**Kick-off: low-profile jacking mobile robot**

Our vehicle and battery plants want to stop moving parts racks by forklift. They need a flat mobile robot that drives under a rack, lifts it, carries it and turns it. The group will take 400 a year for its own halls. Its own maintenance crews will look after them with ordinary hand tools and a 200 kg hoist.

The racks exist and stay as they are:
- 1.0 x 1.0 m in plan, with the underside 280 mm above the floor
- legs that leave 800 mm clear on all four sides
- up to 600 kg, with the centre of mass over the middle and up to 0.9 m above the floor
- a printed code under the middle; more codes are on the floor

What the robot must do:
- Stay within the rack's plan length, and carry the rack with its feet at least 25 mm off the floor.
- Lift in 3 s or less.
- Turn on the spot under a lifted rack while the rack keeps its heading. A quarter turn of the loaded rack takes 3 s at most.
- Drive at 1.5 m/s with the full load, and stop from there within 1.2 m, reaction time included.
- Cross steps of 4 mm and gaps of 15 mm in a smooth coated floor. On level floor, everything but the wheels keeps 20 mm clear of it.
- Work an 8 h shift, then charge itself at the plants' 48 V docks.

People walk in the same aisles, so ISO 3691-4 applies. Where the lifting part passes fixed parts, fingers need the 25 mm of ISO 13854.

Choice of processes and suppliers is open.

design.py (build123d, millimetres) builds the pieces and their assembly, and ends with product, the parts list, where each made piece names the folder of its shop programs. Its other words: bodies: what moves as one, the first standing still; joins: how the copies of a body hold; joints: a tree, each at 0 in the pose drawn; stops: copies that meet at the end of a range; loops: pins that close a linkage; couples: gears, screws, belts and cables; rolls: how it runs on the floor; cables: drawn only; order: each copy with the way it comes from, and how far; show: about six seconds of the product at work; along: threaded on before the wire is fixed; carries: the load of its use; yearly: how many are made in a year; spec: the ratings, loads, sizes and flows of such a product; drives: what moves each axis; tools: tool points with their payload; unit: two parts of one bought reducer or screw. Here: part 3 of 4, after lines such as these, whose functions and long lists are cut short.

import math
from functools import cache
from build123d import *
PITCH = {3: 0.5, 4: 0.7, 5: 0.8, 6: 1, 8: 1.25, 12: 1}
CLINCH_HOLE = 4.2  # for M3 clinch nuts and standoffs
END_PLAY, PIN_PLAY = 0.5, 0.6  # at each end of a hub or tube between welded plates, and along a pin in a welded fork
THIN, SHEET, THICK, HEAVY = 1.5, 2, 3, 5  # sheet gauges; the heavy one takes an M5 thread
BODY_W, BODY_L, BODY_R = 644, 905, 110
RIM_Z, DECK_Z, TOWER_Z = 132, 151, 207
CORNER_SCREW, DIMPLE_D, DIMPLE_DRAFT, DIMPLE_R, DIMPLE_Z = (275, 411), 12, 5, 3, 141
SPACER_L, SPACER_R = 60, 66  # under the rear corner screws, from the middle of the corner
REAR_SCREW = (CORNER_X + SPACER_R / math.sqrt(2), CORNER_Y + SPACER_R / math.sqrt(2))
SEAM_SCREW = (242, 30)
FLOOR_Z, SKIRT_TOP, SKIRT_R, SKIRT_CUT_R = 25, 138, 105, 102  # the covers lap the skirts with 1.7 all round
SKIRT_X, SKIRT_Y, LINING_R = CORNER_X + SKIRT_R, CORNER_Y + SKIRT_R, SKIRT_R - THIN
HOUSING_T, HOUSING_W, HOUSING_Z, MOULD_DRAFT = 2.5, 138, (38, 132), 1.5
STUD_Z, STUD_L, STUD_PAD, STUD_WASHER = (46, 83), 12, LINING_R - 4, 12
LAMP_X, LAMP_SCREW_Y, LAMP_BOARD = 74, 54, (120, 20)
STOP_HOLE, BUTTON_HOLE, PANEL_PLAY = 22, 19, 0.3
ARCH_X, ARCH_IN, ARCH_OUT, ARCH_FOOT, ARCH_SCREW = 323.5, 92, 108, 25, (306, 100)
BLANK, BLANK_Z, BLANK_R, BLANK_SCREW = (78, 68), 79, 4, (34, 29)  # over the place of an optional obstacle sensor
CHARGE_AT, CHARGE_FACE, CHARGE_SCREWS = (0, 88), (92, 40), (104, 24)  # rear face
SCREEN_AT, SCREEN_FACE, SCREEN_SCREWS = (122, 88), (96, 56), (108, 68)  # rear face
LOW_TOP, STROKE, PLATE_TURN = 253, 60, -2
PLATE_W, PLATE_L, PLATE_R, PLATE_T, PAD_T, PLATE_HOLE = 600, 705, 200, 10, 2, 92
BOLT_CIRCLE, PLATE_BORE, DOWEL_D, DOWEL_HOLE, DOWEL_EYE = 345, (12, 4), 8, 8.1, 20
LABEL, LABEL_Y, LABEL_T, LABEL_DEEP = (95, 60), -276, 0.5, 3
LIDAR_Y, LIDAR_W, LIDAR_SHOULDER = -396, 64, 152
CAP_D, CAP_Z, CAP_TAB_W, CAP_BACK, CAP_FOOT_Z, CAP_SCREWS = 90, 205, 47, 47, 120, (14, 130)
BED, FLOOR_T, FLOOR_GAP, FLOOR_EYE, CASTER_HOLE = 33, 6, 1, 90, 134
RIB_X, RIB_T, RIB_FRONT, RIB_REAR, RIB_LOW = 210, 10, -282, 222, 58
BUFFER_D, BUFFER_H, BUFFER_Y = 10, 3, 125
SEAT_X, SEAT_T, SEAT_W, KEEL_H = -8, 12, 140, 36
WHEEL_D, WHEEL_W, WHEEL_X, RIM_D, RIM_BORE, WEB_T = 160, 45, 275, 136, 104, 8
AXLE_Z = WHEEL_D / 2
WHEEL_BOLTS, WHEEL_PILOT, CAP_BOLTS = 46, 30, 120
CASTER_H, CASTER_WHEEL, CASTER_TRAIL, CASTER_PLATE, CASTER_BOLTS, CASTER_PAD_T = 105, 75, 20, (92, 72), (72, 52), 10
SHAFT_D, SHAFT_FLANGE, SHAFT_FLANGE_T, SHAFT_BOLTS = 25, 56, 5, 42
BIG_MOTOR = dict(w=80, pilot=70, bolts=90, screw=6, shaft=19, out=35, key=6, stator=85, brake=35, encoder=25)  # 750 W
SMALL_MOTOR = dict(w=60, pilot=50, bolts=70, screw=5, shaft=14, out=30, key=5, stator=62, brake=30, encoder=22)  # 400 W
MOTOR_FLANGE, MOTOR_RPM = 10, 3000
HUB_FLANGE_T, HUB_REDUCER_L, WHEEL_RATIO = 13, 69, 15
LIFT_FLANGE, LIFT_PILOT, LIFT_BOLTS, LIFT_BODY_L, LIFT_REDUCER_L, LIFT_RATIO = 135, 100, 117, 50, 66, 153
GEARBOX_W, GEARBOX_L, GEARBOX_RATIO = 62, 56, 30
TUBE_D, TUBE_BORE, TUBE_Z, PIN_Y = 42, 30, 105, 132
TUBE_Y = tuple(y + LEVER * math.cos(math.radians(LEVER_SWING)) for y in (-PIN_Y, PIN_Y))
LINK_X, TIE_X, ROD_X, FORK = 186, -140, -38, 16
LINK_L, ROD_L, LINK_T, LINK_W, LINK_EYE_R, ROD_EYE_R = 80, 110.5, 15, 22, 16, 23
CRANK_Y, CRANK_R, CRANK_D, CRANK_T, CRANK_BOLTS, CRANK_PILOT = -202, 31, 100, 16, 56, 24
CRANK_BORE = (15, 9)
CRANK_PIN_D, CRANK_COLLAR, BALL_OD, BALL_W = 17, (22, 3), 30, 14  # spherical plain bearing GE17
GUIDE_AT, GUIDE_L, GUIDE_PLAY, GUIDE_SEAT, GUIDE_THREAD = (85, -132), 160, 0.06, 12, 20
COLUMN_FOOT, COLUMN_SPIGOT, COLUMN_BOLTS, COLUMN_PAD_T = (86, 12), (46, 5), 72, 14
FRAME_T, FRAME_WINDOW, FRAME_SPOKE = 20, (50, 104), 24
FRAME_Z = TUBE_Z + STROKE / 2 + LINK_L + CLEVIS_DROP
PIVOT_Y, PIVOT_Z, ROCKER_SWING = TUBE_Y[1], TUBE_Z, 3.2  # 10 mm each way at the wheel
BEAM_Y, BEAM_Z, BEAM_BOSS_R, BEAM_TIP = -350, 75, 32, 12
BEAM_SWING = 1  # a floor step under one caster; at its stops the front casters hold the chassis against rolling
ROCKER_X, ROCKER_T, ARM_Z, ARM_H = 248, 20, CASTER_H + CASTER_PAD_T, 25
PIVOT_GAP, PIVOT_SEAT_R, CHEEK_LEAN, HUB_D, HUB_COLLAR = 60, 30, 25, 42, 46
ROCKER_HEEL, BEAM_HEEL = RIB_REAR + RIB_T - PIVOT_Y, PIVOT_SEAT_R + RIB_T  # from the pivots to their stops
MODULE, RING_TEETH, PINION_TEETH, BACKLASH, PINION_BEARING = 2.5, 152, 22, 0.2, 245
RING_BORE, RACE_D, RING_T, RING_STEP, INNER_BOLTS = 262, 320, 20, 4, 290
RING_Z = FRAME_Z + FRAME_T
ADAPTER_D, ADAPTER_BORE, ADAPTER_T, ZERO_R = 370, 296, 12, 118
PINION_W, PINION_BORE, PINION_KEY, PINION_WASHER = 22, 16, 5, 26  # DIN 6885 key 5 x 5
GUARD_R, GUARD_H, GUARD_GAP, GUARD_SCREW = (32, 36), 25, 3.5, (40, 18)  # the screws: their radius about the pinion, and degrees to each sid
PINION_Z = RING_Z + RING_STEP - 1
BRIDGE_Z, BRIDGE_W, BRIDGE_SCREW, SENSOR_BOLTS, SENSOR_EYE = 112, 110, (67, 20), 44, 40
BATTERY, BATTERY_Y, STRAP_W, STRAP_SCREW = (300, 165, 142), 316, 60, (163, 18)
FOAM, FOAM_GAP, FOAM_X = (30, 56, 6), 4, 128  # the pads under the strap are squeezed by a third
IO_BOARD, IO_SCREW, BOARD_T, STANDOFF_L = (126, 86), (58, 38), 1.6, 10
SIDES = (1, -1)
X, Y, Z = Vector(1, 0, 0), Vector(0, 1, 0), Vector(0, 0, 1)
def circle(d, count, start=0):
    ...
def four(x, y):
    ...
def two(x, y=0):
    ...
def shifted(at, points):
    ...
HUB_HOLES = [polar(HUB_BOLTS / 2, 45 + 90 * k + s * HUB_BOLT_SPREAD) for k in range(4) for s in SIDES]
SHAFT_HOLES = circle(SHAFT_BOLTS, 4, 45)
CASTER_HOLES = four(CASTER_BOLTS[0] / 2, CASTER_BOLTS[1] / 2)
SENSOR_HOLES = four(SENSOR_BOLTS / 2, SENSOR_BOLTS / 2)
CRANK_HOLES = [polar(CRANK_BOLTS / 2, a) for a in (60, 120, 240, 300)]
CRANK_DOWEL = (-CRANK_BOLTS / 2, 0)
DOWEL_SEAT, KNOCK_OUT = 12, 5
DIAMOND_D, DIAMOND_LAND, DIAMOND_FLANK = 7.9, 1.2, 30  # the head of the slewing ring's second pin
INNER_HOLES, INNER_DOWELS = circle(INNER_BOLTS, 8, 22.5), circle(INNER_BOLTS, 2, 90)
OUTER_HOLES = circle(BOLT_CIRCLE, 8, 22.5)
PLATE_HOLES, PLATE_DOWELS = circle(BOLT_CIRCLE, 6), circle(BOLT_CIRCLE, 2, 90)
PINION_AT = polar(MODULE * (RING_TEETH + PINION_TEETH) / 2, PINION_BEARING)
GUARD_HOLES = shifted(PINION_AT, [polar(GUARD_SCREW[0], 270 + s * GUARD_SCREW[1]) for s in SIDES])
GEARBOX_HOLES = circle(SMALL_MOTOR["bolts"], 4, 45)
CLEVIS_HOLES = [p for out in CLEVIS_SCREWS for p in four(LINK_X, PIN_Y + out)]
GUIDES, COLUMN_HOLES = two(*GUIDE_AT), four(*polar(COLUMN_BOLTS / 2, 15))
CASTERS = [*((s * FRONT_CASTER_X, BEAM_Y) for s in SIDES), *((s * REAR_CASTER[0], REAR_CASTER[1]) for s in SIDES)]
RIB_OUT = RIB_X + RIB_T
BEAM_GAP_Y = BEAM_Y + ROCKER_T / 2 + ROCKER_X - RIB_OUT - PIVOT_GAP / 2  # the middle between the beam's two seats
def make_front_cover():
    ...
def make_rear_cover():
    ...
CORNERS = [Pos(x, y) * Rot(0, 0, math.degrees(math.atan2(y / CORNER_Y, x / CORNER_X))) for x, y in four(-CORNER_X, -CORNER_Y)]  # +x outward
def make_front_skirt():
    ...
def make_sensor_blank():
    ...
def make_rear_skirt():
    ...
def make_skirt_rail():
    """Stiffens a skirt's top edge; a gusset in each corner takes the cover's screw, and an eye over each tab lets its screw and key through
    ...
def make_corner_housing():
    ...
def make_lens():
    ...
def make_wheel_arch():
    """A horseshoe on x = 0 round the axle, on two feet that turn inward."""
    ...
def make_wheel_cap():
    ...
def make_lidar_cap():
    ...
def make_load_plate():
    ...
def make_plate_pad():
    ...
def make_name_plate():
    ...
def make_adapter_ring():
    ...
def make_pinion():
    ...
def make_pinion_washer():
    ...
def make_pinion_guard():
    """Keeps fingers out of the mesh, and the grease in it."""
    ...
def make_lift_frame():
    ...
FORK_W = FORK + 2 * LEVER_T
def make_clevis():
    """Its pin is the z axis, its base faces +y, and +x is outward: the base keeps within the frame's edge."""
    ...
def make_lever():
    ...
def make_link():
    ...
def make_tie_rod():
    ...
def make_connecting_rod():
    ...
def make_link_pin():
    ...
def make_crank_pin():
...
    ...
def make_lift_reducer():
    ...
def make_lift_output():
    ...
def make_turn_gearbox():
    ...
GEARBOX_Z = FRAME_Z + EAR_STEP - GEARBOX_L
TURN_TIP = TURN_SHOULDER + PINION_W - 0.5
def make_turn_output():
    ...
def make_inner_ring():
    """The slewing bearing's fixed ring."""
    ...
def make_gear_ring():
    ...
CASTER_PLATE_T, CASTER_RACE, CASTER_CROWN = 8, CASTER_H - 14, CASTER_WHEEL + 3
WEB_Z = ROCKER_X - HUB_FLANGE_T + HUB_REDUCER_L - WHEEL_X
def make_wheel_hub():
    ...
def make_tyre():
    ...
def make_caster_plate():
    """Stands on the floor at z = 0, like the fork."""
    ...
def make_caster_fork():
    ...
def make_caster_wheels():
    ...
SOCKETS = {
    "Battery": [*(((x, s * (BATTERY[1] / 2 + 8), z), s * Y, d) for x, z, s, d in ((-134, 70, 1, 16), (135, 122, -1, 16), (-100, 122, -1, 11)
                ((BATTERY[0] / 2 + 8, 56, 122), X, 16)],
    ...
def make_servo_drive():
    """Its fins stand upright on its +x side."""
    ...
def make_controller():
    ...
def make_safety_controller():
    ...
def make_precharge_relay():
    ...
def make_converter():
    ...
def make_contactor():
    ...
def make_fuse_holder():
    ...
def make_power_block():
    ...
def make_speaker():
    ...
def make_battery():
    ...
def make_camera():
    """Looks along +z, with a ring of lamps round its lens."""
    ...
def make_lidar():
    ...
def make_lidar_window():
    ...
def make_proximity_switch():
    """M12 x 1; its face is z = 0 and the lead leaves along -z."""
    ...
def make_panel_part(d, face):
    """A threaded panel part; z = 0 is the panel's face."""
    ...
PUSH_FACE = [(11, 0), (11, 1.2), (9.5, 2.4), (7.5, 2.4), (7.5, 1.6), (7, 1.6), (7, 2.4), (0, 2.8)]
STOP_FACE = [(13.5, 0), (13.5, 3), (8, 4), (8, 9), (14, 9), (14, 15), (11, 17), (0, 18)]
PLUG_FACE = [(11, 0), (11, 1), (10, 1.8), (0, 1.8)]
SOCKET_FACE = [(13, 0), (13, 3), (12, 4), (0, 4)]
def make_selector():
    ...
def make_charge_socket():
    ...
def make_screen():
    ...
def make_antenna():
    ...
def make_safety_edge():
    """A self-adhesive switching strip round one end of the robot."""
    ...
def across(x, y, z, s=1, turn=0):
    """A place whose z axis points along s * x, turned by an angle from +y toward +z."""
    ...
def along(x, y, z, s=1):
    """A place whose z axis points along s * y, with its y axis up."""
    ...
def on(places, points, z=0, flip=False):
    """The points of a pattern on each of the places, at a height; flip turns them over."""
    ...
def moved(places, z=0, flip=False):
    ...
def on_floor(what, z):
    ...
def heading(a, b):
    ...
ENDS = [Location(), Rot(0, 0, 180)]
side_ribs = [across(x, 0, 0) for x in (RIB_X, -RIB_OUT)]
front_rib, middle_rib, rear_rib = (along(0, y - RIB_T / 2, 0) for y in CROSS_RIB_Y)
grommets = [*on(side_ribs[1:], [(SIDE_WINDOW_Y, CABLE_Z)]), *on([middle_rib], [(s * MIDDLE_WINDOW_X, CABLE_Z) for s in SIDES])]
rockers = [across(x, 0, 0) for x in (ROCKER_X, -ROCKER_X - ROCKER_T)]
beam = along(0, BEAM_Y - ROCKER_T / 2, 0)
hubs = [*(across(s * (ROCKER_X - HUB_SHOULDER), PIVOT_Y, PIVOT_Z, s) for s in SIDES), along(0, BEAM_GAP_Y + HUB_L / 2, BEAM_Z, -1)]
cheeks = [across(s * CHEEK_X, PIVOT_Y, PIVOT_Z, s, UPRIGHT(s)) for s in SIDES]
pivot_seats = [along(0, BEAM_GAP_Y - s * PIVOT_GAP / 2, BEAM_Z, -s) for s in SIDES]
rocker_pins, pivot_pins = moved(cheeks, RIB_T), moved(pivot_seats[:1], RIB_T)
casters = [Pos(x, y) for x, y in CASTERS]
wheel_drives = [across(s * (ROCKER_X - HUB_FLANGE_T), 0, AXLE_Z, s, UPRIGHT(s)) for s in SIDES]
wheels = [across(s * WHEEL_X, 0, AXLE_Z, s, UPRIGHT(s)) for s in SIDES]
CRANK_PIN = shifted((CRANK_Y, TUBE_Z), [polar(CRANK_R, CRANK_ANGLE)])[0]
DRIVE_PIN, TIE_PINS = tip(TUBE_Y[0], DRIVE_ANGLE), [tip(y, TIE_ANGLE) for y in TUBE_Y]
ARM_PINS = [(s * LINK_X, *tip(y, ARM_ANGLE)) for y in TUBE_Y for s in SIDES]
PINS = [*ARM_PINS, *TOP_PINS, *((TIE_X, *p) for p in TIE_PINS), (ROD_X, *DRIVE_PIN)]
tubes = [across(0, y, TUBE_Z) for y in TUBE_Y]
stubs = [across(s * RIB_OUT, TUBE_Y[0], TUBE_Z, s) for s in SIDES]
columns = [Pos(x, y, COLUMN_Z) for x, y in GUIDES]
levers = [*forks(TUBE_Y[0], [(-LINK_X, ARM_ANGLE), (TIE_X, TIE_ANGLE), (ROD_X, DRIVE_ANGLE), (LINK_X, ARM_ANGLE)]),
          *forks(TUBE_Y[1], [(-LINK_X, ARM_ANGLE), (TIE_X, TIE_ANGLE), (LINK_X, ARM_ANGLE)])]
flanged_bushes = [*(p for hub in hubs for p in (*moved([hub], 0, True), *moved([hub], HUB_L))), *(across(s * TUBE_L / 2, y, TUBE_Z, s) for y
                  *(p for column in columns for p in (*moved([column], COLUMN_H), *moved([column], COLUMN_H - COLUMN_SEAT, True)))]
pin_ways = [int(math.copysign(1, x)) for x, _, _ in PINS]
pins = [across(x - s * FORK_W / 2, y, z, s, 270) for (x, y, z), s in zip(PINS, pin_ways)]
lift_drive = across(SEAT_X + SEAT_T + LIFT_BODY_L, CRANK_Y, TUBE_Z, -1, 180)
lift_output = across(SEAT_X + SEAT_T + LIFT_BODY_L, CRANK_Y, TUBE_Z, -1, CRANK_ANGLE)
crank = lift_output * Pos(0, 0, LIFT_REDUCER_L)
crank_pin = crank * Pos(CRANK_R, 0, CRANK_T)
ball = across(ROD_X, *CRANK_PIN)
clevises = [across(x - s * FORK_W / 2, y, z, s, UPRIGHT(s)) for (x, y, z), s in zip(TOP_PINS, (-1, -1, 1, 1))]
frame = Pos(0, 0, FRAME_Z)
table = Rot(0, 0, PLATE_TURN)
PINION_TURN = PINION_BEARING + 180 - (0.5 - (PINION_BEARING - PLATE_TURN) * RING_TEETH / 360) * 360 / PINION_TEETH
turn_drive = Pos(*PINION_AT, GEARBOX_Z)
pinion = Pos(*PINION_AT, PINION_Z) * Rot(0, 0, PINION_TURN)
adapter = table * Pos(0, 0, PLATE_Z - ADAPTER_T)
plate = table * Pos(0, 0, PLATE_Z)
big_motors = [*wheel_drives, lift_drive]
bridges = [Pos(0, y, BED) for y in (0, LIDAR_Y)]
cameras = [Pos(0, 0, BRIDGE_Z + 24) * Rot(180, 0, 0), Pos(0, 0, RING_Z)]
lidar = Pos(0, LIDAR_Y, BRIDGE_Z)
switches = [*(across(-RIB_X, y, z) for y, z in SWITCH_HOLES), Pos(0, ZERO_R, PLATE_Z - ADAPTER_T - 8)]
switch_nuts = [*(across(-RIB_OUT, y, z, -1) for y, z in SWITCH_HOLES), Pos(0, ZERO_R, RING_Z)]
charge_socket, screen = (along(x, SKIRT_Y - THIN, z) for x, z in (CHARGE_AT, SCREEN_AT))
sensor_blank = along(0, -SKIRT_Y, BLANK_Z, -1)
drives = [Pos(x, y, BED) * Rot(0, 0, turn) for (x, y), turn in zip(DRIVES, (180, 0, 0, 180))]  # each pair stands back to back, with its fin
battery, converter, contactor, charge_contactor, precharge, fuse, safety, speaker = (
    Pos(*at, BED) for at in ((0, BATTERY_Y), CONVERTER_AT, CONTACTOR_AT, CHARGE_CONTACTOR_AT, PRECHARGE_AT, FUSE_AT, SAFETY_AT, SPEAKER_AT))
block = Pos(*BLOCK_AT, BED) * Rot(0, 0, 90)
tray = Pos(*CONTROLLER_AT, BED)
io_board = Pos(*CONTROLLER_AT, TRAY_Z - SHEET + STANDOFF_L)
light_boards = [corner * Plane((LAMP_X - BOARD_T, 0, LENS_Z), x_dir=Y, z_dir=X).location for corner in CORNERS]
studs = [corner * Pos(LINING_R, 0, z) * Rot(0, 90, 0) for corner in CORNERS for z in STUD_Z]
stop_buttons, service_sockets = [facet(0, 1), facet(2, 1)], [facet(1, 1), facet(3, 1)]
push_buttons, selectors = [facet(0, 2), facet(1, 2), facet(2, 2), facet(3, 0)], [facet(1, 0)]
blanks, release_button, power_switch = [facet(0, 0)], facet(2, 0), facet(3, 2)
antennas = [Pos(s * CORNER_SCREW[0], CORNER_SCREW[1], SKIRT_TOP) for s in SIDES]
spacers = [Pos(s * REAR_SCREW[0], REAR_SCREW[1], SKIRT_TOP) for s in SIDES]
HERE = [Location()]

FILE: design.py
# Screws: the standard, and the place of each head. Those in metal threads are set with medium threadlocker, but for the covers' and panels'
SCREWS = {
    "Hub screw": ("ISO4762 M8x30", on(wheel_drives, HUB_HOLES, 0, True)),
    "Motor screw": ("ISO4762 M6x20", on(big_motors, circle(BIG_MOTOR["bolts"], 4, 45), -MOTOR_FLANGE, True)),
    "Turn motor screw": ("ISO4762 M5x20", on([turn_drive], GEARBOX_HOLES, -MOTOR_FLANGE, True)),
    "Wheel screw": ("ISO4762 M6x20", on(wheels, circle(WHEEL_BOLTS, 6), WEB_Z + WEB_T)),
    "Wheel cap screw": ("ISO7380 M4x8", on(wheels, circle(CAP_BOLTS, 3, 90), WHEEL_W + THIN)),
    "Caster screw": ("ISO4762 M8x18", on(casters, CASTER_HOLES, CASTER_H - CASTER_PLATE_T, True)),
    "Shaft screw": ("ISO10642 M5x12", on([*stubs, *rocker_pins, *pivot_pins], SHAFT_HOLES, SHAFT_FLANGE_T)),
    "Reducer screw": ("ISO4762 M8x25", on([lift_drive], circle(LIFT_BOLTS, 6), LIFT_BODY_L + SEAT_T)),
    "Crank screw": ("ISO4762 M8x20", on([crank], CRANK_HOLES, CRANK_T - CRANK_BORE[1])),
    "Hood screw": ("ISO7380 M5x10", on(HERE, HOOD_HOLES, HOOD_Z + SHEET)),
    "Column screw": ("ISO4762 M6x25", on(columns, COLUMN_HOLES, COLUMN_FOOT[1])),
    "Rod screw": ("ISO10642 M8x25", on([frame], GUIDES, FRAME_T)),
    "Clevis screw": ("ISO4762 M8x30", on([frame], CLEVIS_HOLES, FRAME_T)),
    "Gearbox screw": ("ISO10642 M6x16", on([frame], shifted(PINION_AT, GEARBOX_HOLES), FRAME_T)),
    "Pinion screw": ("ISO4762 M5x12", moved([pinion], PINION_W + THICK)),
    "Guard screw": ("ISO4762 M4x35", on(HERE, GUARD_HOLES, RING_Z + GUARD_H)),
    "Ring screw": ("ISO4762 M8x25", on(HERE, INNER_HOLES, RING_Z + RING_T - 8.5)),
    "Adapter screw": ("ISO10642 M8x25", on([adapter], OUTER_HOLES, ADAPTER_T)),
    "Plate screw": ("ISO7380 M6x16", on([plate], PLATE_HOLES, PLATE_T - PLATE_BORE[1])),  # their threads also take eyebolts, to lift the empty robot
    "Zero flag": ("ISO4762 M6x10", on([adapter], [(0, ZERO_R)], 0, True)),
    "Camera screw": ("ISO4762 M4x30", on([frame], SENSOR_HOLES, 0, True)),
    "Sensor screw": ("ISO7380 M4x10", on(bridges, SENSOR_HOLES, BRIDGE_Z - BED - SHEET, True)),
    "Lidar cap screw": ("ISO7380 M4x10", [along(s * CAP_SCREWS[0], LIDAR_Y + CAP_BACK, CAP_SCREWS[1]) for s in SIDES]),
    "Skirt screw": ("ISO7380 M5x8", on_floor("Skirt", THIN)),
    "Foot screw": ("ISO7380 M5x8", [*on_floor("Arch", THIN), *(p for what in ("Bridge", "Strap", "Tray") for p in on_floor(what, SHEET))]),
    "Unit screw": ("ISO4762 M4x8", on_floor("Unit", 3)),
    "Bracket screw": ("ISO4762 M5x12", [across(s * (RIB_OUT + HEAVY), y, z, s) for s in SIDES for y, z in BRACKET_HOLES]),
    "Cover screw": ("ISO7380 M5x8", [end * Pos(s * x, -y, DIMPLE_Z + rise) for end, (x, y), rise in zip(ENDS, (CORNER_SCREW, REAR_SCREW), (0, SPACER_L)) for s in SIDES]),
    "Panel screw": ("ISO7380 M4x8", [p for unit, (w, h) in ((charge_socket, CHARGE_SCREWS), (screen, SCREEN_SCREWS)) for p in on([unit], four(w / 2, h / 2), THIN)]),
    "Blank screw": ("ISO7380 M3x6", on([sensor_blank], four(*BLANK_SCREW), THIN)),
    "Board screw": ("ISO7380 M3x6", on([io_board], four(*IO_SCREW), BOARD_T)),
}


def every(piece, places):
    return [place * piece for place in places]


def screws(name):
    return every(make_screw(SCREWS[name][0]), SCREWS[name][1])


if __name__ == "__main__":
    assembly = Compound(children=[
        Pos(0, 0, BED - FLOOR_T) * make_floor_plate(),  # Floor plate-1
        *every(make_side_rib(), side_ribs),  # Side rib
        front_rib * make_cross_rib(),  # Cross rib-1
        middle_rib * make_middle_rib(),  # Middle rib-1
        rear_rib * make_rear_rib(),  # Rear rib-1
        *every(make_knee(), [across(x, RIB_FRONT, BED) for x in (PIVOT_SEAT_R, -PIVOT_SEAT_R - RIB_T)]),  # Knee
        *every(make_outrigger(), [along(s * (RIB_OUT + PIVOT_GAP / 2), PIVOT_Y - ROCKER_HEEL, BED) for s in SIDES]),  # Outrigger
        *every(make_cheek(), cheeks),  # Cheek
        *every(make_column_pad(), moved(columns, -COLUMN_PAD_T)),  # Column pad
        *every(make_grommet(), grommets),  # Grommet
        *every(make_buffer(), on(HERE, four(RIB_X + RIB_T / 2, BUFFER_Y), RIB_TOP, True)),  # Buffer
        across(SEAT_X, CRANK_Y, TUBE_Z) * make_lift_seat(),  # Lift seat-1
        *every(make_pivot_seat(), pivot_seats),  # Pivot seat
        *every(make_pivot_pin(), pivot_pins),  # Pivot pin
        *every(make_rocker_pin(), rocker_pins),  # Rocker pin
        *every(make_rocker(), rockers),  # Rocker
        beam * make_caster_beam(),  # Caster beam-1
        *every(make_pivot_hub(), hubs),  # Pivot hub
        *every(make_flanged_bush(), flanged_bushes),  # Flanged bush
        *every(make_caster_pad(), moved(casters, CASTER_H)),  # Caster pad
        *every(make_caster_plate(), casters),  # Caster plate
        *every(make_caster_fork(), casters),  # Caster fork
        *every(make_caster_wheels(), [across(x, y + CASTER_TRAIL, CASTER_WHEEL / 2) for x, y in CASTERS]),  # Caster wheels
        *every(make_stator(BIG_MOTOR), big_motors),  # Motor stator
        *every(make_rotor(BIG_MOTOR), big_motors),  # Motor rotor
        *every(make_brake(BIG_MOTOR), big_motors),  # Motor brake
        *every(make_encoder(BIG_MOTOR), big_motors),  # Motor encoder
        *every(make_hub_reducer(), wheel_drives),  # Hub reducer
        *every(make_reducer_input(BIG_MOTOR), wheel_drives),  # Hub reducer input
        *every(make_hub_output(), wheel_drives),  # Hub reducer output
        *every(make_wheel_hub(), wheels),  # Wheel hub
        *every(make_tyre(), wheels),  # Tyre
        *every(make_wheel_cap(), moved(wheels, WHEEL_W)),  # Wheel cap
        lift_drive * make_lift_reducer(),  # Lift reducer-1
        lift_drive * make_reducer_input(BIG_MOTOR),  # Lift reducer input-1
        lift_output * make_lift_output(),  # Lift reducer output-1
        crank * make_crank(),  # Crank-1
        crank_pin * make_crank_pin(),  # Crank pin-1
        ball * make_spherical_bearing(True),  # Rod bearing inner-1
        ball * make_spherical_bearing(False),  # Rod bearing outer-1
        across(ROD_X - LINK_T / 2, *DRIVE_PIN, 1, heading(DRIVE_PIN, CRANK_PIN)) * make_connecting_rod(),  # Connecting rod-1
        Location() * make_crank_guard(),  # Crank guard-1
        *every(make_cross_tube(), tubes),  # Cross tube
        *every(make_lever(), levers),  # Lever
        *every(make_stub_shaft(), stubs),  # Stub shaft
        across(TIE_X - LINK_T / 2, *TIE_PINS[0]) * make_tie_rod(),  # Tie rod-1
        *every(make_link(), [across(x - LINK_T / 2, y, z, 1, 90) for x, y, z in ARM_PINS]),  # Link
        *every(make_eye_bush(), [across(x - LINK_T / 2, y, z) for x, y, z in PINS]),  # Eye bush
        *every(make_link_pin(), pins),  # Link pin
        *every(make_clip(), [*moved(pins, FORK_W + PIN_PLAY), across(ROD_X - BALL_W / 2 - 0.1, *CRANK_PIN, -1, 270)]),  # Pin clip
        *every(make_guide_column(), columns),  # Guide column
        *every(make_guide_rod(), on([frame], GUIDES, GUIDE_SEAT)),  # Guide rod
        frame * make_lift_frame(),  # Lift frame-1
        *every(make_clevis(), clevises),  # Clevis
        turn_drive * make_stator(SMALL_MOTOR),  # Turn motor stator-1
        turn_drive * make_rotor(SMALL_MOTOR),  # Turn motor rotor-1
        turn_drive * make_brake(SMALL_MOTOR),  # Turn motor brake-1
        turn_drive * make_encoder(SMALL_MOTOR),  # Turn motor encoder-1
        turn_drive * make_turn_gearbox(),  # Turn gearbox-1
        turn_drive * make_reducer_input(SMALL_MOTOR),  # Turn gearbox input-1
        turn_drive * Rot(0, 0, PINION_TURN) * make_turn_output(),  # Turn gearbox output-1
        pinion * make_pinion(),  # Pinion-1
        pinion * Pos(0, 0, PINION_W) * make_pinion_washer(),  # Pinion washer-1
        Pos(0, 0, RING_Z) * make_pinion_guard(),  # Pinion guard-1
        Pos(0, 0, RING_Z) * make_inner_ring(),  # Slewing inner ring-1
        table * Pos(0, 0, RING_Z + RING_STEP) * make_gear_ring(),  # Slewing gear ring-1
        adapter * make_adapter_ring(),  # Adapter ring-1
        plate * make_load_plate(),  # Load plate-1
        plate * Pos(0, 0, PLATE_T) * make_plate_pad(),  # Plate pad-1
        plate * Pos(0, LABEL_Y, PLATE_T - LABEL_DEEP) * make_name_plate(),  # Name plate-1
        *every(make_dowel(), [*on(HERE, INNER_DOWELS[1:], RING_Z - DOWEL_SEAT), *on([plate], PLATE_DOWELS, -10), *on([crank], [CRANK_DOWEL], DOWEL_SEAT, True)]),  # Dowel
        Pos(*INNER_DOWELS[0], RING_Z - DOWEL_SEAT) * make_diamond_pin(),  # Diamond pin-1
        *every(make_sensor_bridge(), bridges),  # Sensor bridge
        *every(make_camera(), cameras),  # Camera
        lidar * make_lidar(),  # Lidar-1
        Pos(0, LIDAR_Y, LIDAR_SHOULDER) * make_lidar_window(),  # Lidar window-1
        Pos(0, LIDAR_Y) * make_lidar_cap(),  # Lidar cap-1
        *every(make_proximity_switch(), switches),  # Proximity switch
        *every(make_nut(12, 18, 6), switch_nuts),  # Switch nut
        battery * make_battery(),  # Battery-1
        battery * make_battery_strap(),  # Battery strap-1
        *every(make_battery_pad(), on([battery], two(FOAM_X), BATTERY[2] - SHEET)),  # Battery pad
        *every(make_servo_drive(), drives),  # Servo drive
        tray * make_controller(),  # Controller-1
        tray * make_board_tray(),  # Board tray-1
        *every(sleeve(3, CLINCH_HOLE, 0, STANDOFF_L), on([io_board], four(*IO_SCREW), -STANDOFF_L)),  # Standoff
        io_board * make_io_board(),  # IO board-1
        safety * make_safety_controller(),  # Safety controller-1
        converter * make_converter(),  # Converter-1
        contactor * make_contactor(),  # Contactor-1
        charge_contactor * make_contactor(),  # Charge contactor-1
        precharge * make_precharge_relay(),  # Precharge relay-1
        fuse * make_fuse_holder(),  # Fuse holder-1
        block * make_power_block(),  # Power block-1
        speaker * make_speaker(),  # Speaker-1
        Location() * make_front_skirt(),  # Front skirt-1
        ENDS[1] * make_rear_skirt(),  # Rear skirt-1
        *every(make_skirt_rail(), moved(ENDS, SKIRT_TOP - HEAVY)),  # Skirt rail
        *every(make_weld_stud(), studs),  # Weld stud
        *every(make_clinch_nut(), on([sensor_blank], four(*BLANK_SCREW), -THIN, True)),  # Clinch nut
        sensor_blank * make_sensor_blank(),  # Sensor blank-1
        *every(make_corner_housing(), CORNERS),  # Corner housing
        *every(make_lock_nut(), moved(studs, STUD_PAD - LINING_R, True)),  # Stud nut
        *every(make_lens(), CORNERS),  # Lens
        *every(make_light_board(), light_boards),  # Light board
        *every(make_tapping_screw(), on(light_boards, two(LAMP_SCREW_Y), 0, True)),  # Light board screw
        *every(make_panel_part(STOP_HOLE, STOP_FACE), stop_buttons),  # Stop button
        *every(make_panel_part(STOP_HOLE, SOCKET_FACE), service_sockets),  # Service socket
        *every(make_panel_part(BUTTON_HOLE, PUSH_FACE), push_buttons),  # Push button
        *every(make_selector(), selectors),  # Mode switch
        *every(make_panel_part(BUTTON_HOLE, PLUG_FACE), blanks),  # Blanking plug
        release_button * make_panel_part(BUTTON_HOLE, PUSH_FACE),  # Brake release button-1
        power_switch * make_panel_part(BUTTON_HOLE, PUSH_FACE),  # Power switch-1
        *every(make_nut(STOP_HOLE, 25, 3), moved([*stop_buttons, *service_sockets], -HOUSING_T, True)),  # Large panel nut
        *every(make_nut(BUTTON_HOLE, 22, 3), moved([*push_buttons, *selectors, *blanks, release_button, power_switch], -HOUSING_T, True)),  # Small panel nut
        charge_socket * make_charge_socket(),  # Charge socket-1
        screen * make_screen(),  # Screen-1
        *every(make_antenna(), antennas),  # Antenna
        *every(make_safety_edge(), ENDS),  # Safety edge
        *every(make_wheel_arch(), [end * Pos(ARCH_X, 0) for end in ENDS]),  # Wheel arch
        *every(make_cover_bracket(), [end * Pos(RIB_OUT, 0) for end in ENDS]),  # Cover bracket
        *every(make_spacer(), spacers),  # Cover spacer
        Location() * make_front_cover(),  # Front cover-1
        ENDS[1] * make_rear_cover(),  # Rear cover-1
        *screws("Hub screw"),  # Hub screw
        *screws("Motor screw"),  # Motor screw
        *screws("Turn motor screw"),  # Turn motor screw
        *screws("Wheel screw"),  # Wheel screw
        *screws("Wheel cap screw"),  # Wheel cap screw

        *screws("Caster screw"),  # Caster screw
        *screws("Shaft screw"),  # Shaft screw
        *screws("Reducer screw"),  # Reducer screw
        *screws("Crank screw"),  # Crank screw
        *screws("Hood screw"),  # Hood screw
        *screws("Column screw"),  # Column screw
        *screws("Rod screw"),  # Rod screw
        *screws("Clevis screw"),  # Clevis screw
        *screws("Gearbox screw"),  # Gearbox screw
        *screws("Pinion screw"),  # Pinion screw
        *screws("Guard screw"),  # Guard screw
        *screws("Ring screw"),  # Ring screw
        *screws("Adapter screw"),  # Adapter screw
        *screws("Plate screw"),  # Plate screw
        *screws("Zero flag"),  # Zero flag
        *screws("Camera screw"),  # Camera screw
        *screws("Sensor screw"),  # Sensor screw
        *screws("Lidar cap screw"),  # Lidar cap screw
        *screws("Skirt screw"),  # Skirt screw
        *screws("Foot screw"),  # Foot screw
        *screws("Unit screw"),  # Unit screw
        *screws("Bracket screw"),  # Bracket screw
        *screws("Cover screw"),  # Cover screw
        *every(make_flanged_screw(), on(HERE, four(*SEAM_SCREW), TOWER_Z)),  # Seam screw
        *screws("Panel screw"),  # Panel screw
        *screws("Blank screw"),  # Blank screw
        *screws("Board screw"),  # Board screw
    ])


# ---- The product

def c(name, *numbers):
    """Copies of a piece by their numbers."""
    return [f"{name}-{k}" for k in numbers or (1,)]


def run(name, first, count):
    return c(name, *range(first, first + count))


def all_of(name):
    return run(name, 1, len(SCREWS[name][1]))


def made(material, finish, name):
    return {"folder": name.lower().replace(" ", "_"), "material": material, "finish": finish}


def unit(name, finish, grams, material="aluminium", threads=()):
    return {"bought": name, "finish": finish, "material": material, "grams": grams, **({"threads": list(threads)} if threads else {})}


def tapped(d, points, z, to, pitch=None):
    return [{"male": False, "d": d, "pitch": pitch or PITCH[d], "from": [x, y, z], "to": [x, y, to]} for x, y in points]


def threaded(d, pitch, z, to):
    return [{"male": True, "d": d, "pitch": pitch, "from": [0, 0, z], "to": [0, 0, to]}]


S355, DC01, C45, AL = "structural steel S355", "steel DC01", "steel C45", "aluminium 6061-T6"
FRAME_GREY, SKIRT_GREY, BLACK = "#3b4046 paint", "#2a3438 paint", "#1c1d20 paint"
MADE = [
    (S355, FRAME_GREY, ["Floor plate", "Side rib", "Cross rib", "Middle rib", "Rear rib", "Knee", "Outrigger", "Cheek", "Pivot seat", "Column pad", "Lift seat",
                        "Rocker", "Caster beam", "Caster pad", "Pivot hub"]),
    (S355, "blackened steel", ["Cross tube", "Lever", "Clevis", "Pinion washer"]),
    (C45, "blackened steel", ["Link", "Tie rod", "Connecting rod", "Crank"]),
    (C45, "steel", ["Pivot pin", "Rocker pin", "Stub shaft", "Link pin"]),
    ("alloy steel 42CrMo4", "steel", ["Crank pin", "Pinion"]),
    ("hardened shaft steel", "steel", ["Guide rod"]),
    (AL, "aluminium", ["Guide column"]),
    (AL, BLACK, ["Lift frame", "Adapter ring", "Load plate"]),
    ("aluminium 5052-H32", "aluminium", ["Name plate"]),
    ("rubber NBR", "#24262d plastic", ["Plate pad"]),
    (DC01, SKIRT_GREY, ["Front skirt", "Rear skirt", "Sensor blank"]),
    (S355, SKIRT_GREY, ["Skirt rail"]),
    (S355, BLACK, ["Lidar cap"]),
    (DC01, BLACK, ["Wheel cap", "Crank guard"]),
    (DC01, "white paint", ["Wheel arch"]),
    (DC01, "zinc steel", ["Sensor bridge", "Battery strap", "Board tray"]),
    (S355, "zinc steel", ["Cover bracket"]),
    ("ABS", "#eceeee plastic", ["Front cover", "Rear cover"]),
    ("ABS V0", "#20262a plastic", ["Corner housing"]),
    ("PA12", "#1b1c1f plastic", ["Pinion guard"]),
    ("acrylic", "#c4d2cf plastic", ["Lens"]),
    ("FR4", "green plastic", ["IO board", "Light board"]),
]
MOTOR = "servo motor 48 V 750 W 2.4 Nm 3000 rpm, 80 frame, with 24 V 4 Nm spring brake and multi-turn absolute encoder"
TURN_MOTOR = "servo motor 48 V 400 W 1.27 Nm 3000 rpm, 60 frame, with 24 V 1.3 Nm spring brake and multi-turn absolute encoder"
HUB_REDUCER = f"planetary hub reducer {WHEEL_RATIO}:1, 70 Nm, with wheel bearings and lip seal"
LIFT_REDUCER = f"cycloidal reducer {LIFT_RATIO}:1, 245 Nm, with output bearing and lip seal"
GEARBOX = f"planetary gearbox {GEARBOX_RATIO}:1, 60 frame, 44 Nm, keyed shaft"
SLEWING = f"sealed four-point slewing bearing {RACE_D}, hardened outer gear m{MODULE} z{RING_TEETH}"
CASTER, WHEEL = "twin-wheel swivel castor 75 mm, 300 kg", "drive wheel 160 x 45, polyurethane 93 Shore A on an aluminium hub"
LIDAR, GE17 = "2D safety laser scanner 24 V 4 W, 270 degrees, Ethernet and two OSSD outputs", "maintenance-free spherical plain bearing GE17-UK-2RS, PTFE-lined"
DARK, MOTOR_BOLTS = "#1b1c1f plastic", circle(BIG_MOTOR["bolts"], 4, 45)
BOUGHT = {
    "Motor stator": unit(MOTOR, BLACK, 1700), "Motor rotor": unit(MOTOR, "steel", 650, "steel"),
    "Motor brake": unit(MOTOR, "#4a4d52 paint", 650, "steel"), "Motor encoder": unit(MOTOR, DARK, 120, "plastic"),
    "Turn motor stator": unit(TURN_MOTOR, BLACK, 900), "Turn motor rotor": unit(TURN_MOTOR, "steel", 320, "steel"),
    "Turn motor brake": unit(TURN_MOTOR, "#4a4d52 paint", 380, "steel"), "Turn motor encoder": unit(TURN_MOTOR, DARK, 80, "plastic"),
    "Hub reducer": unit(HUB_REDUCER, "aluminium", 1300, threads=tapped(6, MOTOR_BOLTS, 0, 12)),
    "Hub reducer input": unit(HUB_REDUCER, "steel", 150, "steel"),
    "Hub reducer output": unit(HUB_REDUCER, "steel", 800, "steel", tapped(6, circle(WHEEL_BOLTS, 6), HUB_REDUCER_L, HUB_REDUCER_L - 15)),
    "Lift reducer": unit(LIFT_REDUCER, "#33373c paint", 2900, "steel", [*tapped(6, MOTOR_BOLTS, 0, 12), *tapped(8, circle(LIFT_BOLTS, 6), LIFT_BODY_L, LIFT_BODY_L - 15)]),
    "Lift reducer input": unit(LIFT_REDUCER, "steel", 150, "steel"),
    "Lift reducer output": unit(LIFT_REDUCER, "steel", 1000, "steel", tapped(8, CRANK_HOLES, LIFT_REDUCER_L, LIFT_REDUCER_L - 16)),
    "Turn gearbox": unit(GEARBOX, "#2b2e33 paint", 720, "steel", [*tapped(5, GEARBOX_HOLES, 0, 12), *tapped(6, GEARBOX_HOLES, GEARBOX_L, GEARBOX_L - 12)]),
    "Turn gearbox input": unit(GEARBOX, "steel", 100, "steel"),
    "Turn gearbox output": unit(GEARBOX, "steel", 240, "steel", tapped(5, [(0, 0)], TURN_TIP, TURN_TIP - 12)),
    "Slewing inner ring": unit(SLEWING, "blackened steel", 4000, "steel"),
    "Slewing gear ring": unit(SLEWING, "blackened steel", 4700, "steel", tapped(8, OUTER_HOLES, RING_T, 0)),
    "Wheel hub": unit(WHEEL, "#2b2e33 paint", 780, threads=tapped(4, circle(CAP_BOLTS, 3, 90), WHEEL_W, WHEEL_W - 10)),
    "Tyre": unit(WHEEL, "#6b4226 plastic", 300, "polyurethane"),
    "Caster plate": unit(CASTER, "zinc steel", 550, "steel"),
    "Caster fork": unit(CASTER, "zinc steel", 500, "steel"), "Caster wheels": unit(CASTER, "#6b4226 plastic", 450, "polyurethane"),
    "Flanged bush": unit("flanged graphite-plugged bronze bush ISO 4379 25 x 32 x 25", "bronze", 80, "bronze"),
    "Eye bush": unit("graphite-plugged bronze bush ISO 4379 16 x 20 x 15", "bronze", 15, "bronze"),
    "Rod bearing inner": unit(GE17, "steel", 22, "steel"), "Rod bearing outer": unit(GE17, "blackened steel", 19, "steel"),
    "Diamond pin": unit(f"diamond locating pin, shank {DOWEL_D} m6 x {DOWEL_SEAT}, head {DIAMOND_D}, hardened", "steel", 7, "steel"),
    "Battery": unit("LiFePO4 battery pack 48 V 24 Ah, 60 A, 100 A for 10 s, with BMS protection, thermistor, on/off input and fused auxiliary and charge ports", "#24406e paint", 12000, "steel"),
    "Servo drive": unit("servo drive 48 V 20 A, 60 A peak, CANopen, with 24 V logic supply, quick stop input, two-channel STO, brake output and brake release input", "#25282c paint", 380),
    "Controller": unit("navigation controller 24 V 18 W, with IMU, Ethernet switch, CAN and WLAN", "#5a6068 paint", 600),
    "Converter": unit("DC-DC converter 48 V to 24 V 150 W, fused", "aluminium", 260),
    "Safety controller": unit("safety controller 24 V 3 W, PL e: 14 inputs with test pulses, monitored reset, contactor feedback, 5 outputs with delay", "#d9b310 plastic", 250, "plastic"),
    "Contactor": unit("DC contactor 48 V 100 A with mirror contact, coil 24 V 4 W", DARK, 190, "plastic"),
    "Charge contactor": unit("two-pole DC contactor 58 V 50 A, coil 24 V 3 W", DARK, 190, "plastic"),
    "Precharge relay": unit("precharge relay 58 V with 47 ohm 25 W resistor and 2 A fuse, coil 24 V 1 W", "aluminium", 60),
    "Fuse holder": unit("MIDI fuse holder with 58 V 80 A fuse", DARK, 50, "plastic"),
    "Power block": unit("two-pole distribution block 100 A, touch-proof", "#8a8f94 plastic", 140, "plastic"),
    "Speaker": unit("voice alarm speaker 24 V 5 W", DARK, 110, "plastic"),
    "Camera": unit("code camera 24 V 3 W with ring light, Ethernet", BLACK, 150, threads=tapped(4, SENSOR_HOLES, 0, 24)),
    "Lidar": unit(LIDAR, "#25272b paint", 190, threads=[*tapped(4, SENSOR_HOLES, 0, 9), *(
        {"male": False, "d": 4, "pitch": 0.7, "from": [x, CAP_BACK - THICK, z], "to": [x, CAP_BACK - THICK - 9, z]} for x, z in ((s * CAP_SCREWS[0], CAP_SCREWS[1] - BRIDGE_Z) for s in SIDES))]),
    "Lidar window": unit(LIDAR, "#38141a plastic", 60, "plastic"),
    "Proximity switch": unit("inductive proximity switch M12 x 1, 24 V PNP, 4 mm", "brass", 25, "brass", threaded(12, 1, 0, -36)),
    "Stop button": unit("emergency stop button 22 mm, 2 NC, 24 V 3 A", "#b8281e plastic", 35, "plastic", threaded(STOP_HOLE, 1, 0, -12)),
    "Service socket": unit("panel service socket 22 mm, RJ45 Ethernet, with cap", DARK, 20, "plastic", threaded(STOP_HOLE, 1, 0, -12)),
    "Push button": unit("stainless push button 19 mm, 24 V 3 A", "stainless steel", 22, "stainless steel", threaded(BUTTON_HOLE, 1, 0, -12)),
    "Brake release button": unit("stainless push button 19 mm, 24 V 3 A", "stainless steel", 22, "stainless steel", threaded(BUTTON_HOLE, 1, 0, -12)),
    "Mode switch": unit("selector switch 19 mm, 24 V 3 A", "stainless steel", 26, "stainless steel", threaded(BUTTON_HOLE, 1, 0, -12)),
    "Power switch": unit("latching push button 19 mm, 60 V 1 A", "stainless steel", 22, "stainless steel", threaded(BUTTON_HOLE, 1, 0, -12)),
    "Blanking plug": unit("blanking plug 19 mm", DARK, 6, "plastic", threaded(BUTTON_HOLE, 1, 0, -12)),
    "Large panel nut": unit("panel nut M22 x 1", "brass", 4, "brass", tapped(STOP_HOLE, [(0, 0)], 0, 3, 1)),
    "Small panel nut": unit("panel nut M19 x 1", "brass", 3, "brass", tapped(BUTTON_HOLE, [(0, 0)], 0, 3, 1)),
    "Charge socket": unit("docking charge socket 58 V 30 A, with two 24 V pilot pins", DARK, 160, "plastic", tapped(4, four(CHARGE_SCREWS[0] / 2, CHARGE_SCREWS[1] / 2), 0, -8)),
    "Screen": unit("touch screen 4.3 inch, 24 V 3 W", "#10151c plastic", 180, "plastic", tapped(4, four(SCREEN_SCREWS[0] / 2, SCREEN_SCREWS[1] / 2), 0, -8)),
    "Antenna": unit("WLAN stub antenna with M5 stud", DARK, 15, "plastic", threaded(5, 0.8, 0, -5)),
    "Safety edge": unit("self-adhesive safety edge 14 x 7, 24 V, 2 NC", "#1d1e22 plastic", 120, "rubber"),
    "Grommet": unit("EPDM edge grommet 52 x 26 for 10 mm plate", "black rubber", 5, "rubber"),
    "Battery pad": unit("self-adhesive EPDM foam pad 30 x 56 x 6", "black rubber", 2, "foam"),
    "Weld stud": unit(f"weld stud ISO 13918 PT M4 x {STUD_L}", "copper", 1, "steel", threaded(4, 0.7, -0.8, -STUD_L)),
    "Stud nut": unit(f"nylon-insert lock nut M4 with captive {STUD_WASHER} mm washer", "zinc steel", 2, "steel", tapped(4, [(0, 0)], 0, 6)),
    "Seam screw": unit("flanged button head screw ISO 7380-2 M5 x 8", "stainless steel", 2, "stainless steel", threaded(5, 0.8, 0, -8)),
    "Cover spacer": unit("hexagon spacer M5 x 60, male and female", "zinc steel", 40, "steel", [*threaded(5, 0.8, 0, -5), *tapped(5, [(0, 0)], SPACER_L, SPACER_L - 10)]),
    **{name: {"bought": standard} for name, standard in (
        ("Pin clip", "DIN6799 12"), ("Dowel", "ISO2338 8x20"), ("Switch nut", "ISO4035 M12x1"), ("Buffer", f"FOOT {BUFFER_D}x{BUFFER_H}"),
        ("Clinch nut", "CLINCH M3"), ("Standoff", f"STANDOFF M3x{STANDOFF_L}"), ("Light board screw", "TAPPING 2.9x9.5"))},
    **{name: {"bought": standard, **({"finish": "stainless steel"} if name in ("Cover screw", "Plate screw") else {})} for name, (standard, _) in SCREWS.items()},
}

HAND = ("left", "right")
CASTER_NAMES = ("front left", "front right", "rear left", "rear right")
LINK_NAMES = [f"{name} link" for name in CASTER_NAMES]
TURN_MOTOR_CASE = [*c("Turn motor stator"), *c("Turn motor brake"), *c("Turn motor encoder")]
RING_PINS = [*c("Dowel", 1), *c("Diamond pin")]
YOKES, YOKE_LEVERS = ("front yoke", "rear yoke"), (run("Lever", 1, 8), run("Lever", 9, 6))


def motor_case(k):
    return [*c("Motor stator", k), *c("Motor brake", k), *c("Motor encoder", k)]


def pinned(*numbers):
    return [*c("Link pin", *numbers), *c("Pin clip", *numbers)]


def hub_parts(k):
    return [*c("Pivot hub", k), *run("Flanged bush", 2 * k - 1, 2)]


def caster_seat(k):
    return [*c("Caster pad", k), *c("Caster plate", k), *run("Caster screw", 4 * k - 3, 4)]


BODIES = {"chassis": c("Floor plate"), "caster beam": [*c("Caster beam"), *hub_parts(3), *caster_seat(1), *caster_seat(2)]}
# The floor under their wheels sets the beam and the rockers
JOINTS = [{"name": "caster beam", "type": "hinge", "on": "chassis", "moves": "caster beam", "at": [0, BEAM_GAP_Y, BEAM_Z], "axis": Y,
           "range": [-BEAM_SWING, BEAM_SWING], "holds_by": "load"}]


def hinge(name, on, at, axis, **more):
    JOINTS.append({"name": name, "type": "hinge", "on": on, "moves": name, "at": list(at), "axis": axis, **more})


for k, (s, hand) in enumerate(zip(SIDES, HAND), 1):
    BODIES[f"{hand} rocker"] = [*c("Rocker", k), *hub_parts(k), *caster_seat(k + 2), *c("Hub reducer", k), *motor_case(k), *run("Hub screw", 8 * k - 7, 8), *run("Motor screw", 4 * k - 3, 4)]
    BODIES[f"{hand} wheel"] = [*c("Hub reducer output", k), *c("Wheel hub", k), *c("Tyre", k), *c("Wheel cap", k), *run("Wheel screw", 6 * k - 5, 6), *run("Wheel cap screw", 3 * k - 2, 3)]
    BODIES[f"{hand} rotor"] = [*c("Motor rotor", k), *c("Hub reducer input", k)]
    hinge(f"{hand} rocker", "chassis", (s * (RIB_OUT + PIVOT_GAP / 2), PIVOT_Y, PIVOT_Z), X, range=[-ROCKER_SWING, ROCKER_SWING], holds_by="load")
    hinge(f"{hand} wheel", f"{hand} rocker", (s * (WHEEL_X + WHEEL_W / 2), 0, AXLE_Z), X)
    hinge(f"{hand} rotor", f"{hand} rocker", (s * ROCKER_X, 0, AXLE_Z), X)
for k, (name, (x, y), carrier) in enumerate(zip(CASTER_NAMES, CASTERS, ("caster beam", "caster beam", "left rocker", "right rocker")), 1):
    BODIES[f"{name} swivel"], BODIES[f"{name} caster"] = c("Caster fork", k), c("Caster wheels", k)
    hinge(f"{name} swivel", carrier, (x, y, CASTER_H - 20), Z)
    hinge(f"{name} caster", f"{name} swivel", (x, y + CASTER_TRAIL, CASTER_WHEEL / 2), X)
BODIES |= {
    "lift": [*c("Lift frame"), *run("Clevis", 1, 4), *all_of("Clevis screw"), *pinned(5, 6, 7, 8), *c("Guide rod", 1, 2), *all_of("Rod screw"),
             *c("Slewing inner ring"), *all_of("Ring screw"), *c("Pinion guard"), *all_of("Guard screw"), *RING_PINS, *c("Turn gearbox"), *all_of("Gearbox screw"),
             *TURN_MOTOR_CASE, *all_of("Turn motor screw"), *c("Camera", 2), *all_of("Camera screw"), *c("Proximity switch", 3), *c("Switch nut", 3)],
    "turntable": [*c("Slewing gear ring"), *c("Adapter ring"), *all_of("Adapter screw"), *c("Zero flag"), *c("Dowel", 2, 3),
                  *c("Load plate"), *c("Plate pad"), *c("Name plate"), *all_of("Plate screw")],
    "pinion": [*c("Turn gearbox output"), *c("Pinion"), *c("Pinion washer"), *c("Pinion screw")],
    "turn rotor": [*c("Turn motor rotor"), *c("Turn gearbox input")],
    "crank": [*c("Lift reducer output"), *c("Crank"), *all_of("Crank screw"), *c("Dowel", 4), *c("Crank pin"), *c("Rod bearing inner"), *c("Pin clip", 12)],
    "lift rotor": [*c("Motor rotor", 3), *c("Lift reducer input")],
    "connecting rod": [*c("Connecting rod"), *c("Eye bush", 11), *c("Rod bearing outer")],
    "front yoke": [*c("Cross tube", 1), *YOKE_LEVERS[0], *c("Flanged bush", 7, 8), *pinned(1, 2, 9, 11)],
    "rear yoke": [*c("Cross tube", 2), *YOKE_LEVERS[1], *c("Flanged bush", 9, 10), *pinned(3, 4, 10)],
    "tie rod": [*c("Tie rod"), *c("Eye bush", 9, 10)],
    **{name: [*c("Link", k), *c("Eye bush", k, k + 4)] for k, name in enumerate(LINK_NAMES, 1)},
}
JOINTS.append({"name": "lift", "type": "slide", "on": "chassis", "moves": "lift", "at": [0, 0, FRAME_Z], "axis": Z, "range": [-STROKE, 0]})
hinge("turntable", "lift", (0, 0, RING_Z + RING_T / 2), Z)
hinge("pinion", "lift", (*PINION_AT, PINION_Z), Z)
hinge("turn rotor", "lift", (*PINION_AT, GEARBOX_Z), Z)
hinge("crank", "chassis", (SEAT_X, CRANK_Y, TUBE_Z), X)
hinge("lift rotor", "chassis", (SEAT_X + SEAT_T + LIFT_BODY_L, CRANK_Y, TUBE_Z), X)
for name, y in zip(YOKES, TUBE_Y):
    hinge(name, "chassis", (0, y, TUBE_Z), X)
hinge("connecting rod", "front yoke", PINS[10], X)
hinge("tie rod", "front yoke", PINS[8], X)
for k, name in enumerate(LINK_NAMES):
    hinge(name, YOKES[k // 2], ARM_PINS[k], X)


def joined(how, piece, others):
    return [[other, piece, how] for other in others]


CROSS_RIBS = ["Cross rib-1", "Middle rib-1", "Rear rib-1"]
JOINS = [
    # MAG fillet welds; the skirt rails are TIG stitched and the studs stud-welded
    *joined("weld", "Floor plate-1", [*c("Side rib", 1, 2), *CROSS_RIBS, *c("Knee", 1, 2), *c("Lift seat"),
                                      *c("Outrigger", 1, 2), *c("Cheek", 1, 2), *c("Pivot seat", 1, 2), *c("Column pad", 1, 2)]),
    *(join for rib in c("Side rib", 1, 2) for join in joined("weld", rib, CROSS_RIBS)),
    *joined("weld", "Lift seat-1", CROSS_RIBS[:2]), *joined("weld", "Rear rib-1", c("Cheek", 1, 2)),
    *(join for knee in c("Knee", 1, 2) for join in joined("weld", knee, [*c("Cross rib"), *c("Pivot seat", 1, 2)])),
    *(join for k in (1, 2) for join in joined("weld", f"Outrigger-{k}", [*c("Side rib", k), *c("Cheek", k)])),
    *(join for tube, parts in zip(c("Cross tube", 1, 2), YOKE_LEVERS) for join in joined("weld", tube, parts)),
    *([pad, arm, "weld"] for pad, arm in zip(run("Caster pad", 1, 4), [*c("Caster beam"), *c("Caster beam"), *c("Rocker", 1, 2)])),
    *(join for k, name in enumerate(("Front skirt-1", "Rear skirt-1")) for join in joined("weld", name, [*c("Skirt rail", k + 1), *run("Weld stud", 4 * k + 1, 4)])),
    *([hub, arm, "weld"] for hub, arm in zip(run("Pivot hub", 1, 3), [*c("Rocker", 1, 2), *c("Caster beam")])),
    *(join for k, seat in enumerate([*run("Pivot hub", 1, 3), *c("Cross tube", 1, 2), *c("Guide column", 1, 2)]) for join in joined("press", seat, run("Flanged bush", 2 * k + 1, 2))),
    *([bush, eye, "press"] for bush, eye in zip(run("Eye bush", 1, 11), [*run("Link", 1, 4) * 2, *c("Tie rod") * 2, *c("Connecting rod")])),
    ["Rod bearing outer-1", "Connecting rod-1", "press"], ["Crank pin-1", "Crank-1", "press"], ["Dowel-4", "Crank-1", "press"],
    *joined("press", "Lift frame-1", RING_PINS), *joined("press", "Adapter ring-1", c("Dowel", 2, 3)), *joined("press", "Board tray-1", run("Standoff", 1, 4)),
    *joined("press", "Front skirt-1", run("Clinch nut", 1, 4)), *joined("glue", "Load plate-1", [*c("Plate pad"), *c("Name plate")]),
    *([lens, housing, "glue"] for lens, housing in zip(run("Lens", 1, 4), run("Corner housing", 1, 4))),
    *([grommet, rib, "snap"] for grommet, rib in zip(run("Grommet", 1, 3), [*c("Side rib", 2), *c("Middle rib") * 2])),
    *joined("glue", "Side rib-1", c("Buffer", 1, 4)), *joined("glue", "Side rib-2", c("Buffer", 2, 3)), *joined("glue", "Battery strap-1", c("Battery pad", 1, 2)),
    ["Safety edge-1", "Front skirt-1", "glue"], ["Safety edge-2", "Rear skirt-1", "glue"],
]


def put(copies, way=Z, travel=330, **more):
    return {"put": [copies] if isinstance(copies, str) else copies, "from": way, "travel": travel, **more}


def drive_in(copies, way=Z):
    """Screws, from just beyond their own length."""
    return put(copies, way, 45)


def group(name, steps, way=Z, travel=330, **more):
    """What is built aside first, and then goes in as one."""
    return [{"group": name, "steps": [{"put": [steps[0]] if isinstance(steps[0], str) else steps[0]}, *steps[1:]]}, put(f"@{name}", way, travel, **more)]


def outward(place):
    return Plane(place).z_dir


def pin_steps(*numbers):
    return [step for k in numbers for step in (put(f"Link pin-{k}", -pin_ways[k - 1] * X, 42), put(f"Pin clip-{k}", Z, 25))]


def hub_steps(k):
    way = outward(hubs[k - 1])
    return [put(f"Pivot hub-{k}", -way, 60), put(f"Flanged bush-{2 * k - 1}", -way, 30), put(f"Flanged bush-{2 * k}", way, 30)]


def caster_parts(k):
    return [*c("Caster plate", k), *c("Caster fork", k), *c("Caster wheels", k)]


def motor_steps(k, way):
    return [put([*motor_case(k), *c("Motor rotor", k)], way, 60), drive_in(run("Motor screw", 4 * k - 3, 4), way)]


def link_steps(k):
    return [*group(f"link {k}", [f"Link-{k}", put(c("Eye bush", k, k + 4), X, 20), put(f"Clevis-{k}", Z, 40), *pin_steps(k + 4)], Z, 120), *pin_steps(k)]


def yoke_steps(k):
    *near, inner, outer = YOKE_LEVERS[k - 1]
    return group(YOKES[k - 1], [f"Cross tube-{k}", *(put(lever, -X, 220) for lever in near[::-1]), put(inner, X, 60), put(outer, X, 60),
                                *(put(f"Flanged bush-{2 * k + 5 + i}", s * X, 30) for i, s in enumerate(SIDES)), *link_steps(2 * k - 1), *link_steps(2 * k)])


def column_steps(k, **way):
    return group(f"column {k}", [f"Guide column-{k}", put(f"Flanged bush-{2 * k + 9}", Z, 30), put(f"Flanged bush-{2 * k + 10}", -Z, 90)], **way)


def rocker_steps(k, s):
    """The rocker slides in from the side with its tail up, and swings down behind its cheek."""
    reducer = [*c("Hub reducer", k), *c("Hub reducer input", k), *c("Hub reducer output", k)]
    return [*group(f"rocker {k}", [f"Rocker-{k}", put(f"Caster pad-{k + 2}", -Z, 120), *hub_steps(k), put(reducer, -s * X, 90),
                                   drive_in(run("Hub screw", 8 * k - 7, 8), -s * X), *motor_steps(k, -s * X)], s * X, 260, turn={"at": [0, 0, AXLE_Z], "axis": X, "angle": 22}),
            put(f"Rocker pin-{k}", s * X, ROCKER_PIN_L + 10), drive_in(run("Shaft screw", 4 * k + 5, 4), s * X),
            put(caster_parts(k + 2), -Z, 110), put(run("Caster screw", 4 * k + 5, 4), -Z, 110),
            put([*c("Wheel hub", k), *c("Tyre", k)], s * X, 70), drive_in(run("Wheel screw", 6 * k - 5, 6), s * X),
            put(f"Wheel cap-{k}", s * X, 30), drive_in(run("Wheel cap screw", 3 * k - 2, 3), s * X)]


def corner_steps(k):
    way, steps = Plane(CORNERS[k - 1]).x_dir, []
    fittings = [(name, n, place, nut, first + n) for name, places, nut, first in (
        ("Stop button", stop_buttons, "Large panel nut", 0), ("Service socket", service_sockets, "Large panel nut", 2), ("Push button", push_buttons, "Small panel nut", 0),
        ("Mode switch", selectors, "Small panel nut", 4), ("Blanking plug", blanks, "Small panel nut", 5),
        ("Brake release button", [release_button], "Small panel nut", 6), ("Power switch", [power_switch], "Small panel nut", 7)) for n, place in enumerate(places, 1)]
    for name, n, place, nut, number in sorted(fittings, key=lambda f: f[3] == "Large panel nut"):
        if (place.position - CORNERS[k - 1].position).length < 2 * BODY_R:
            steps += [put(f"{name}-{n}", outward(place), 50), put(f"{nut}-{number}", -outward(place), 25)]
    return [*group(f"corner {k}", [f"Corner housing-{k}", *steps, put(f"Light board-{k}", -way, 30), drive_in(run("Light board screw", 2 * k - 1, 2), -way)], -way, 110),
            drive_in(run("Stud nut", 2 * k - 1, 2), -way), put(f"Lens-{k}", way, 30)]


def skirt_steps(k, name, more=()):
    corners = (2 * k - 1, 2 * k)
    welded = [put(f"Skirt rail-{k}", Z, 20), *(put(run("Weld stud", 2 * n - 1, 2), -Plane(CORNERS[n - 1]).x_dir, 30) for n in corners)]
    return [*group(name, [f"{name}-1", *welded, *(step for n in corners for step in corner_steps(n)), *more]), put(run("Skirt screw", 4 * k - 3, 4), Z, 130)]


# Each weldment is bored and coated before anything is fitted to it, and cables are laid as their units go in; neither is a step here
ORDER = [
    {"put": c("Floor plate")}, put(c("Side rib", 1, 2)), put(CROSS_RIBS), put("Lift seat-1"),
    put([*c("Pivot seat", 1, 2), *c("Cheek", 1, 2), *c("Column pad", 1, 2)]), put([*c("Knee", 1, 2), *c("Outrigger", 1, 2)]),
    put("Grommet-1", -X, 20), put(c("Grommet", 2, 3), -Y, 20), put(run("Buffer", 1, 4), Z, 20),
    put("Speaker-1"), drive_in(run("Unit screw", 27, 4)),
    *group("lift drive", [[*c("Lift reducer"), *c("Lift reducer input"), *c("Lift reducer output")], *motor_steps(3, X)], path=[28 * X, 200 * Z]),
    drive_in(all_of("Reducer screw"), -X),
    *group("crank", ["Crank-1", put("Dowel-4", X, 25), put("Crank pin-1", X, 45)], path=[-12 * X, 200 * Z]), put(all_of("Crank screw"), path=[-65 * X, 200 * Z]),
    put([*run("Servo drive", 1, 4), *c("Controller"), *c("Safety controller"), *c("Converter"), *c("Contactor"), *c("Charge contactor"), *c("Precharge relay"),
         *c("Fuse holder"), *c("Power block")]), drive_in(run("Unit screw", 1, 26)),
    *column_steps(1, path=[6 * Z, 20 * Y, 200 * Z]), *column_steps(2), drive_in(all_of("Column screw")),
    *group("floor camera", ["Sensor bridge-1", put("Camera-1", Z, 30), drive_in(run("Sensor screw", 1, 4), -Z)]), drive_in(run("Foot screw", 5, 4)),
    *yoke_steps(1), *(step for k, s in enumerate(SIDES, 1) for step in (put(f"Stub shaft-{k}", s * X, 45), drive_in(run("Shaft screw", 4 * k - 3, 4), s * X))),
    *yoke_steps(2), *(step for k, s in enumerate(SIDES, 1) for step in rocker_steps(k, s)),
    *group("connecting rod", ["Connecting rod-1", put("Eye bush-11", X, 20), put([*c("Rod bearing outer"), *c("Rod bearing inner")], X, 20)],
           path=[-25 * X, 200 * Z], turn={"at": [ROD_X, *CRANK_PIN], "axis": X, "angle": 50}), put("Pin clip-12", Z, 25), *pin_steps(11),
    put("Crank guard-1"), drive_in(all_of("Hood screw")),
    *group("tie rod", ["Tie rod-1", put(c("Eye bush", 9, 10), X, 20)]), *pin_steps(9, 10),
    *group("caster beam", ["Caster beam-1", put(c("Caster pad", 1, 2), -Z, 120), *hub_steps(3), put(caster_parts(1), -Z, 110), put(caster_parts(2), -Z, 110), put(run("Caster screw", 1, 8), -Z, 110)]),
    put("Pivot pin-1", -Y, PIVOT_PIN_L + 10), drive_in(run("Shaft screw", 17, 4), -Y),
    put(c("Proximity switch", 1, 2), -X, 20), put(c("Switch nut", 1, 2), -X, 40),
    *group("board", ["Board tray-1", put(run("Standoff", 1, 4), -Z, 15), put("IO board-1", Z, 20), drive_in(all_of("Board screw"))]), drive_in(run("Foot screw", 17, 4)),
    put("Battery-1"), *group("strap", ["Battery strap-1", put(c("Battery pad", 1, 2), -Z, 20)]), drive_in(run("Foot screw", 13, 4)),
    *(step for k, s in enumerate(SIDES, 1) for step in (put(f"Cover bracket-{k}"), drive_in(run("Bracket screw", 2 * k - 1, 2), s * X))),
    *group("lift frame", [
        "Lift frame-1", put(c("Guide rod", 1, 2), -Z, 30), drive_in(all_of("Rod screw")),
        put([*c("Turn gearbox"), *c("Turn gearbox input"), *c("Turn gearbox output")], -Z, 60), drive_in(all_of("Gearbox screw")),
        put([*TURN_MOTOR_CASE, *c("Turn motor rotor")], -Z, 50), drive_in(all_of("Turn motor screw"), -Z),
        put("Camera-2", Z, 30), drive_in(all_of("Camera screw"), -Z), put("Proximity switch-3", -Z, 45), put("Switch nut-3", Z, 25), put(RING_PINS, Z, 25)]),
    drive_in(all_of("Clevis screw")),  # the frame rests on two setting blocks while each clevis is swung up under it and screwed from above
    put([*c("Slewing inner ring"), *c("Slewing gear ring")], Z, 60), drive_in(all_of("Ring screw")),
    put("Pinion-1", Z, 40), put("Pinion washer-1", Z, 20), drive_in(c("Pinion screw")), put("Pinion guard-1", Z, 40), drive_in(all_of("Guard screw")),
    *group("adapter", ["Adapter ring-1", drive_in(c("Zero flag"), -Z), put(c("Dowel", 2, 3), Z, 25)], Z, 40), drive_in(all_of("Adapter screw")),
    *skirt_steps(1, "Front skirt", [put(run("Clinch nut", 1, 4), Y, 10), put("Sensor blank-1", -Y, 20), drive_in(all_of("Blank screw"), -Y)]),
    *skirt_steps(2, "Rear skirt", [put([*c("Charge socket"), *c("Screen")], -Y, 30), drive_in(all_of("Panel screw"), Y), put([*c("Antenna", 1, 2), *c("Cover spacer", 1, 2)], Z, 20)]),
    *group("lidar", ["Sensor bridge-2", put([*c("Lidar"), *c("Lidar window")], Z, 30), drive_in(run("Sensor screw", 5, 4), -Z), put("Lidar cap-1", Y, 100), drive_in(all_of("Lidar cap screw"), Y)]),
    drive_in(run("Foot screw", 9, 4)),
    *(put(f"Wheel arch-{k}", s * X, 40) for k, s in enumerate(SIDES, 1)), drive_in(run("Foot screw", 1, 4)),
    put("Safety edge-1", -Y, 360), put("Safety edge-2", Y, 360),
    put(c("Front cover") + c("Rear cover"), Z, 200), drive_in([*all_of("Cover screw"), *run("Seam screw", 1, 4)]),
    *group("plate", ["Load plate-1", put([*c("Plate pad"), *c("Name plate")], Z, 20)], Z, 40), drive_in(all_of("Plate screw")),
]

# ---- Harness (an end is a point and the way in which the cable leaves it)

# Cable ties hold the runs to the ribs, floor and bridges, and at the end of each slack; they and their bases are left out
STUB = 18  # straight behind a slanted plug
POWER, DATA, WIRE, PAIR = 7, 5, 4, 3  # outer diameters: one core of 10 mm2 or FEP cores of 2.5 to 4 mm2 in a sleeve; screened multicore; control cable; two to four cores
RED, ORANGE, YELLOW, GREEN, GREY, JET = (f"{colour} rubber" for colour in ("#b0231c", "#d9691e", "#d9b310", "#2f8a4c", "#7d8288", "black"))


def end(place, at, way):
    return (place * Pos(at)).position, (Rot(*place.orientation) * Pos(way)).position


def socket(name, place, k=0):
    return end(place, *SOCKETS[name][k][:2])
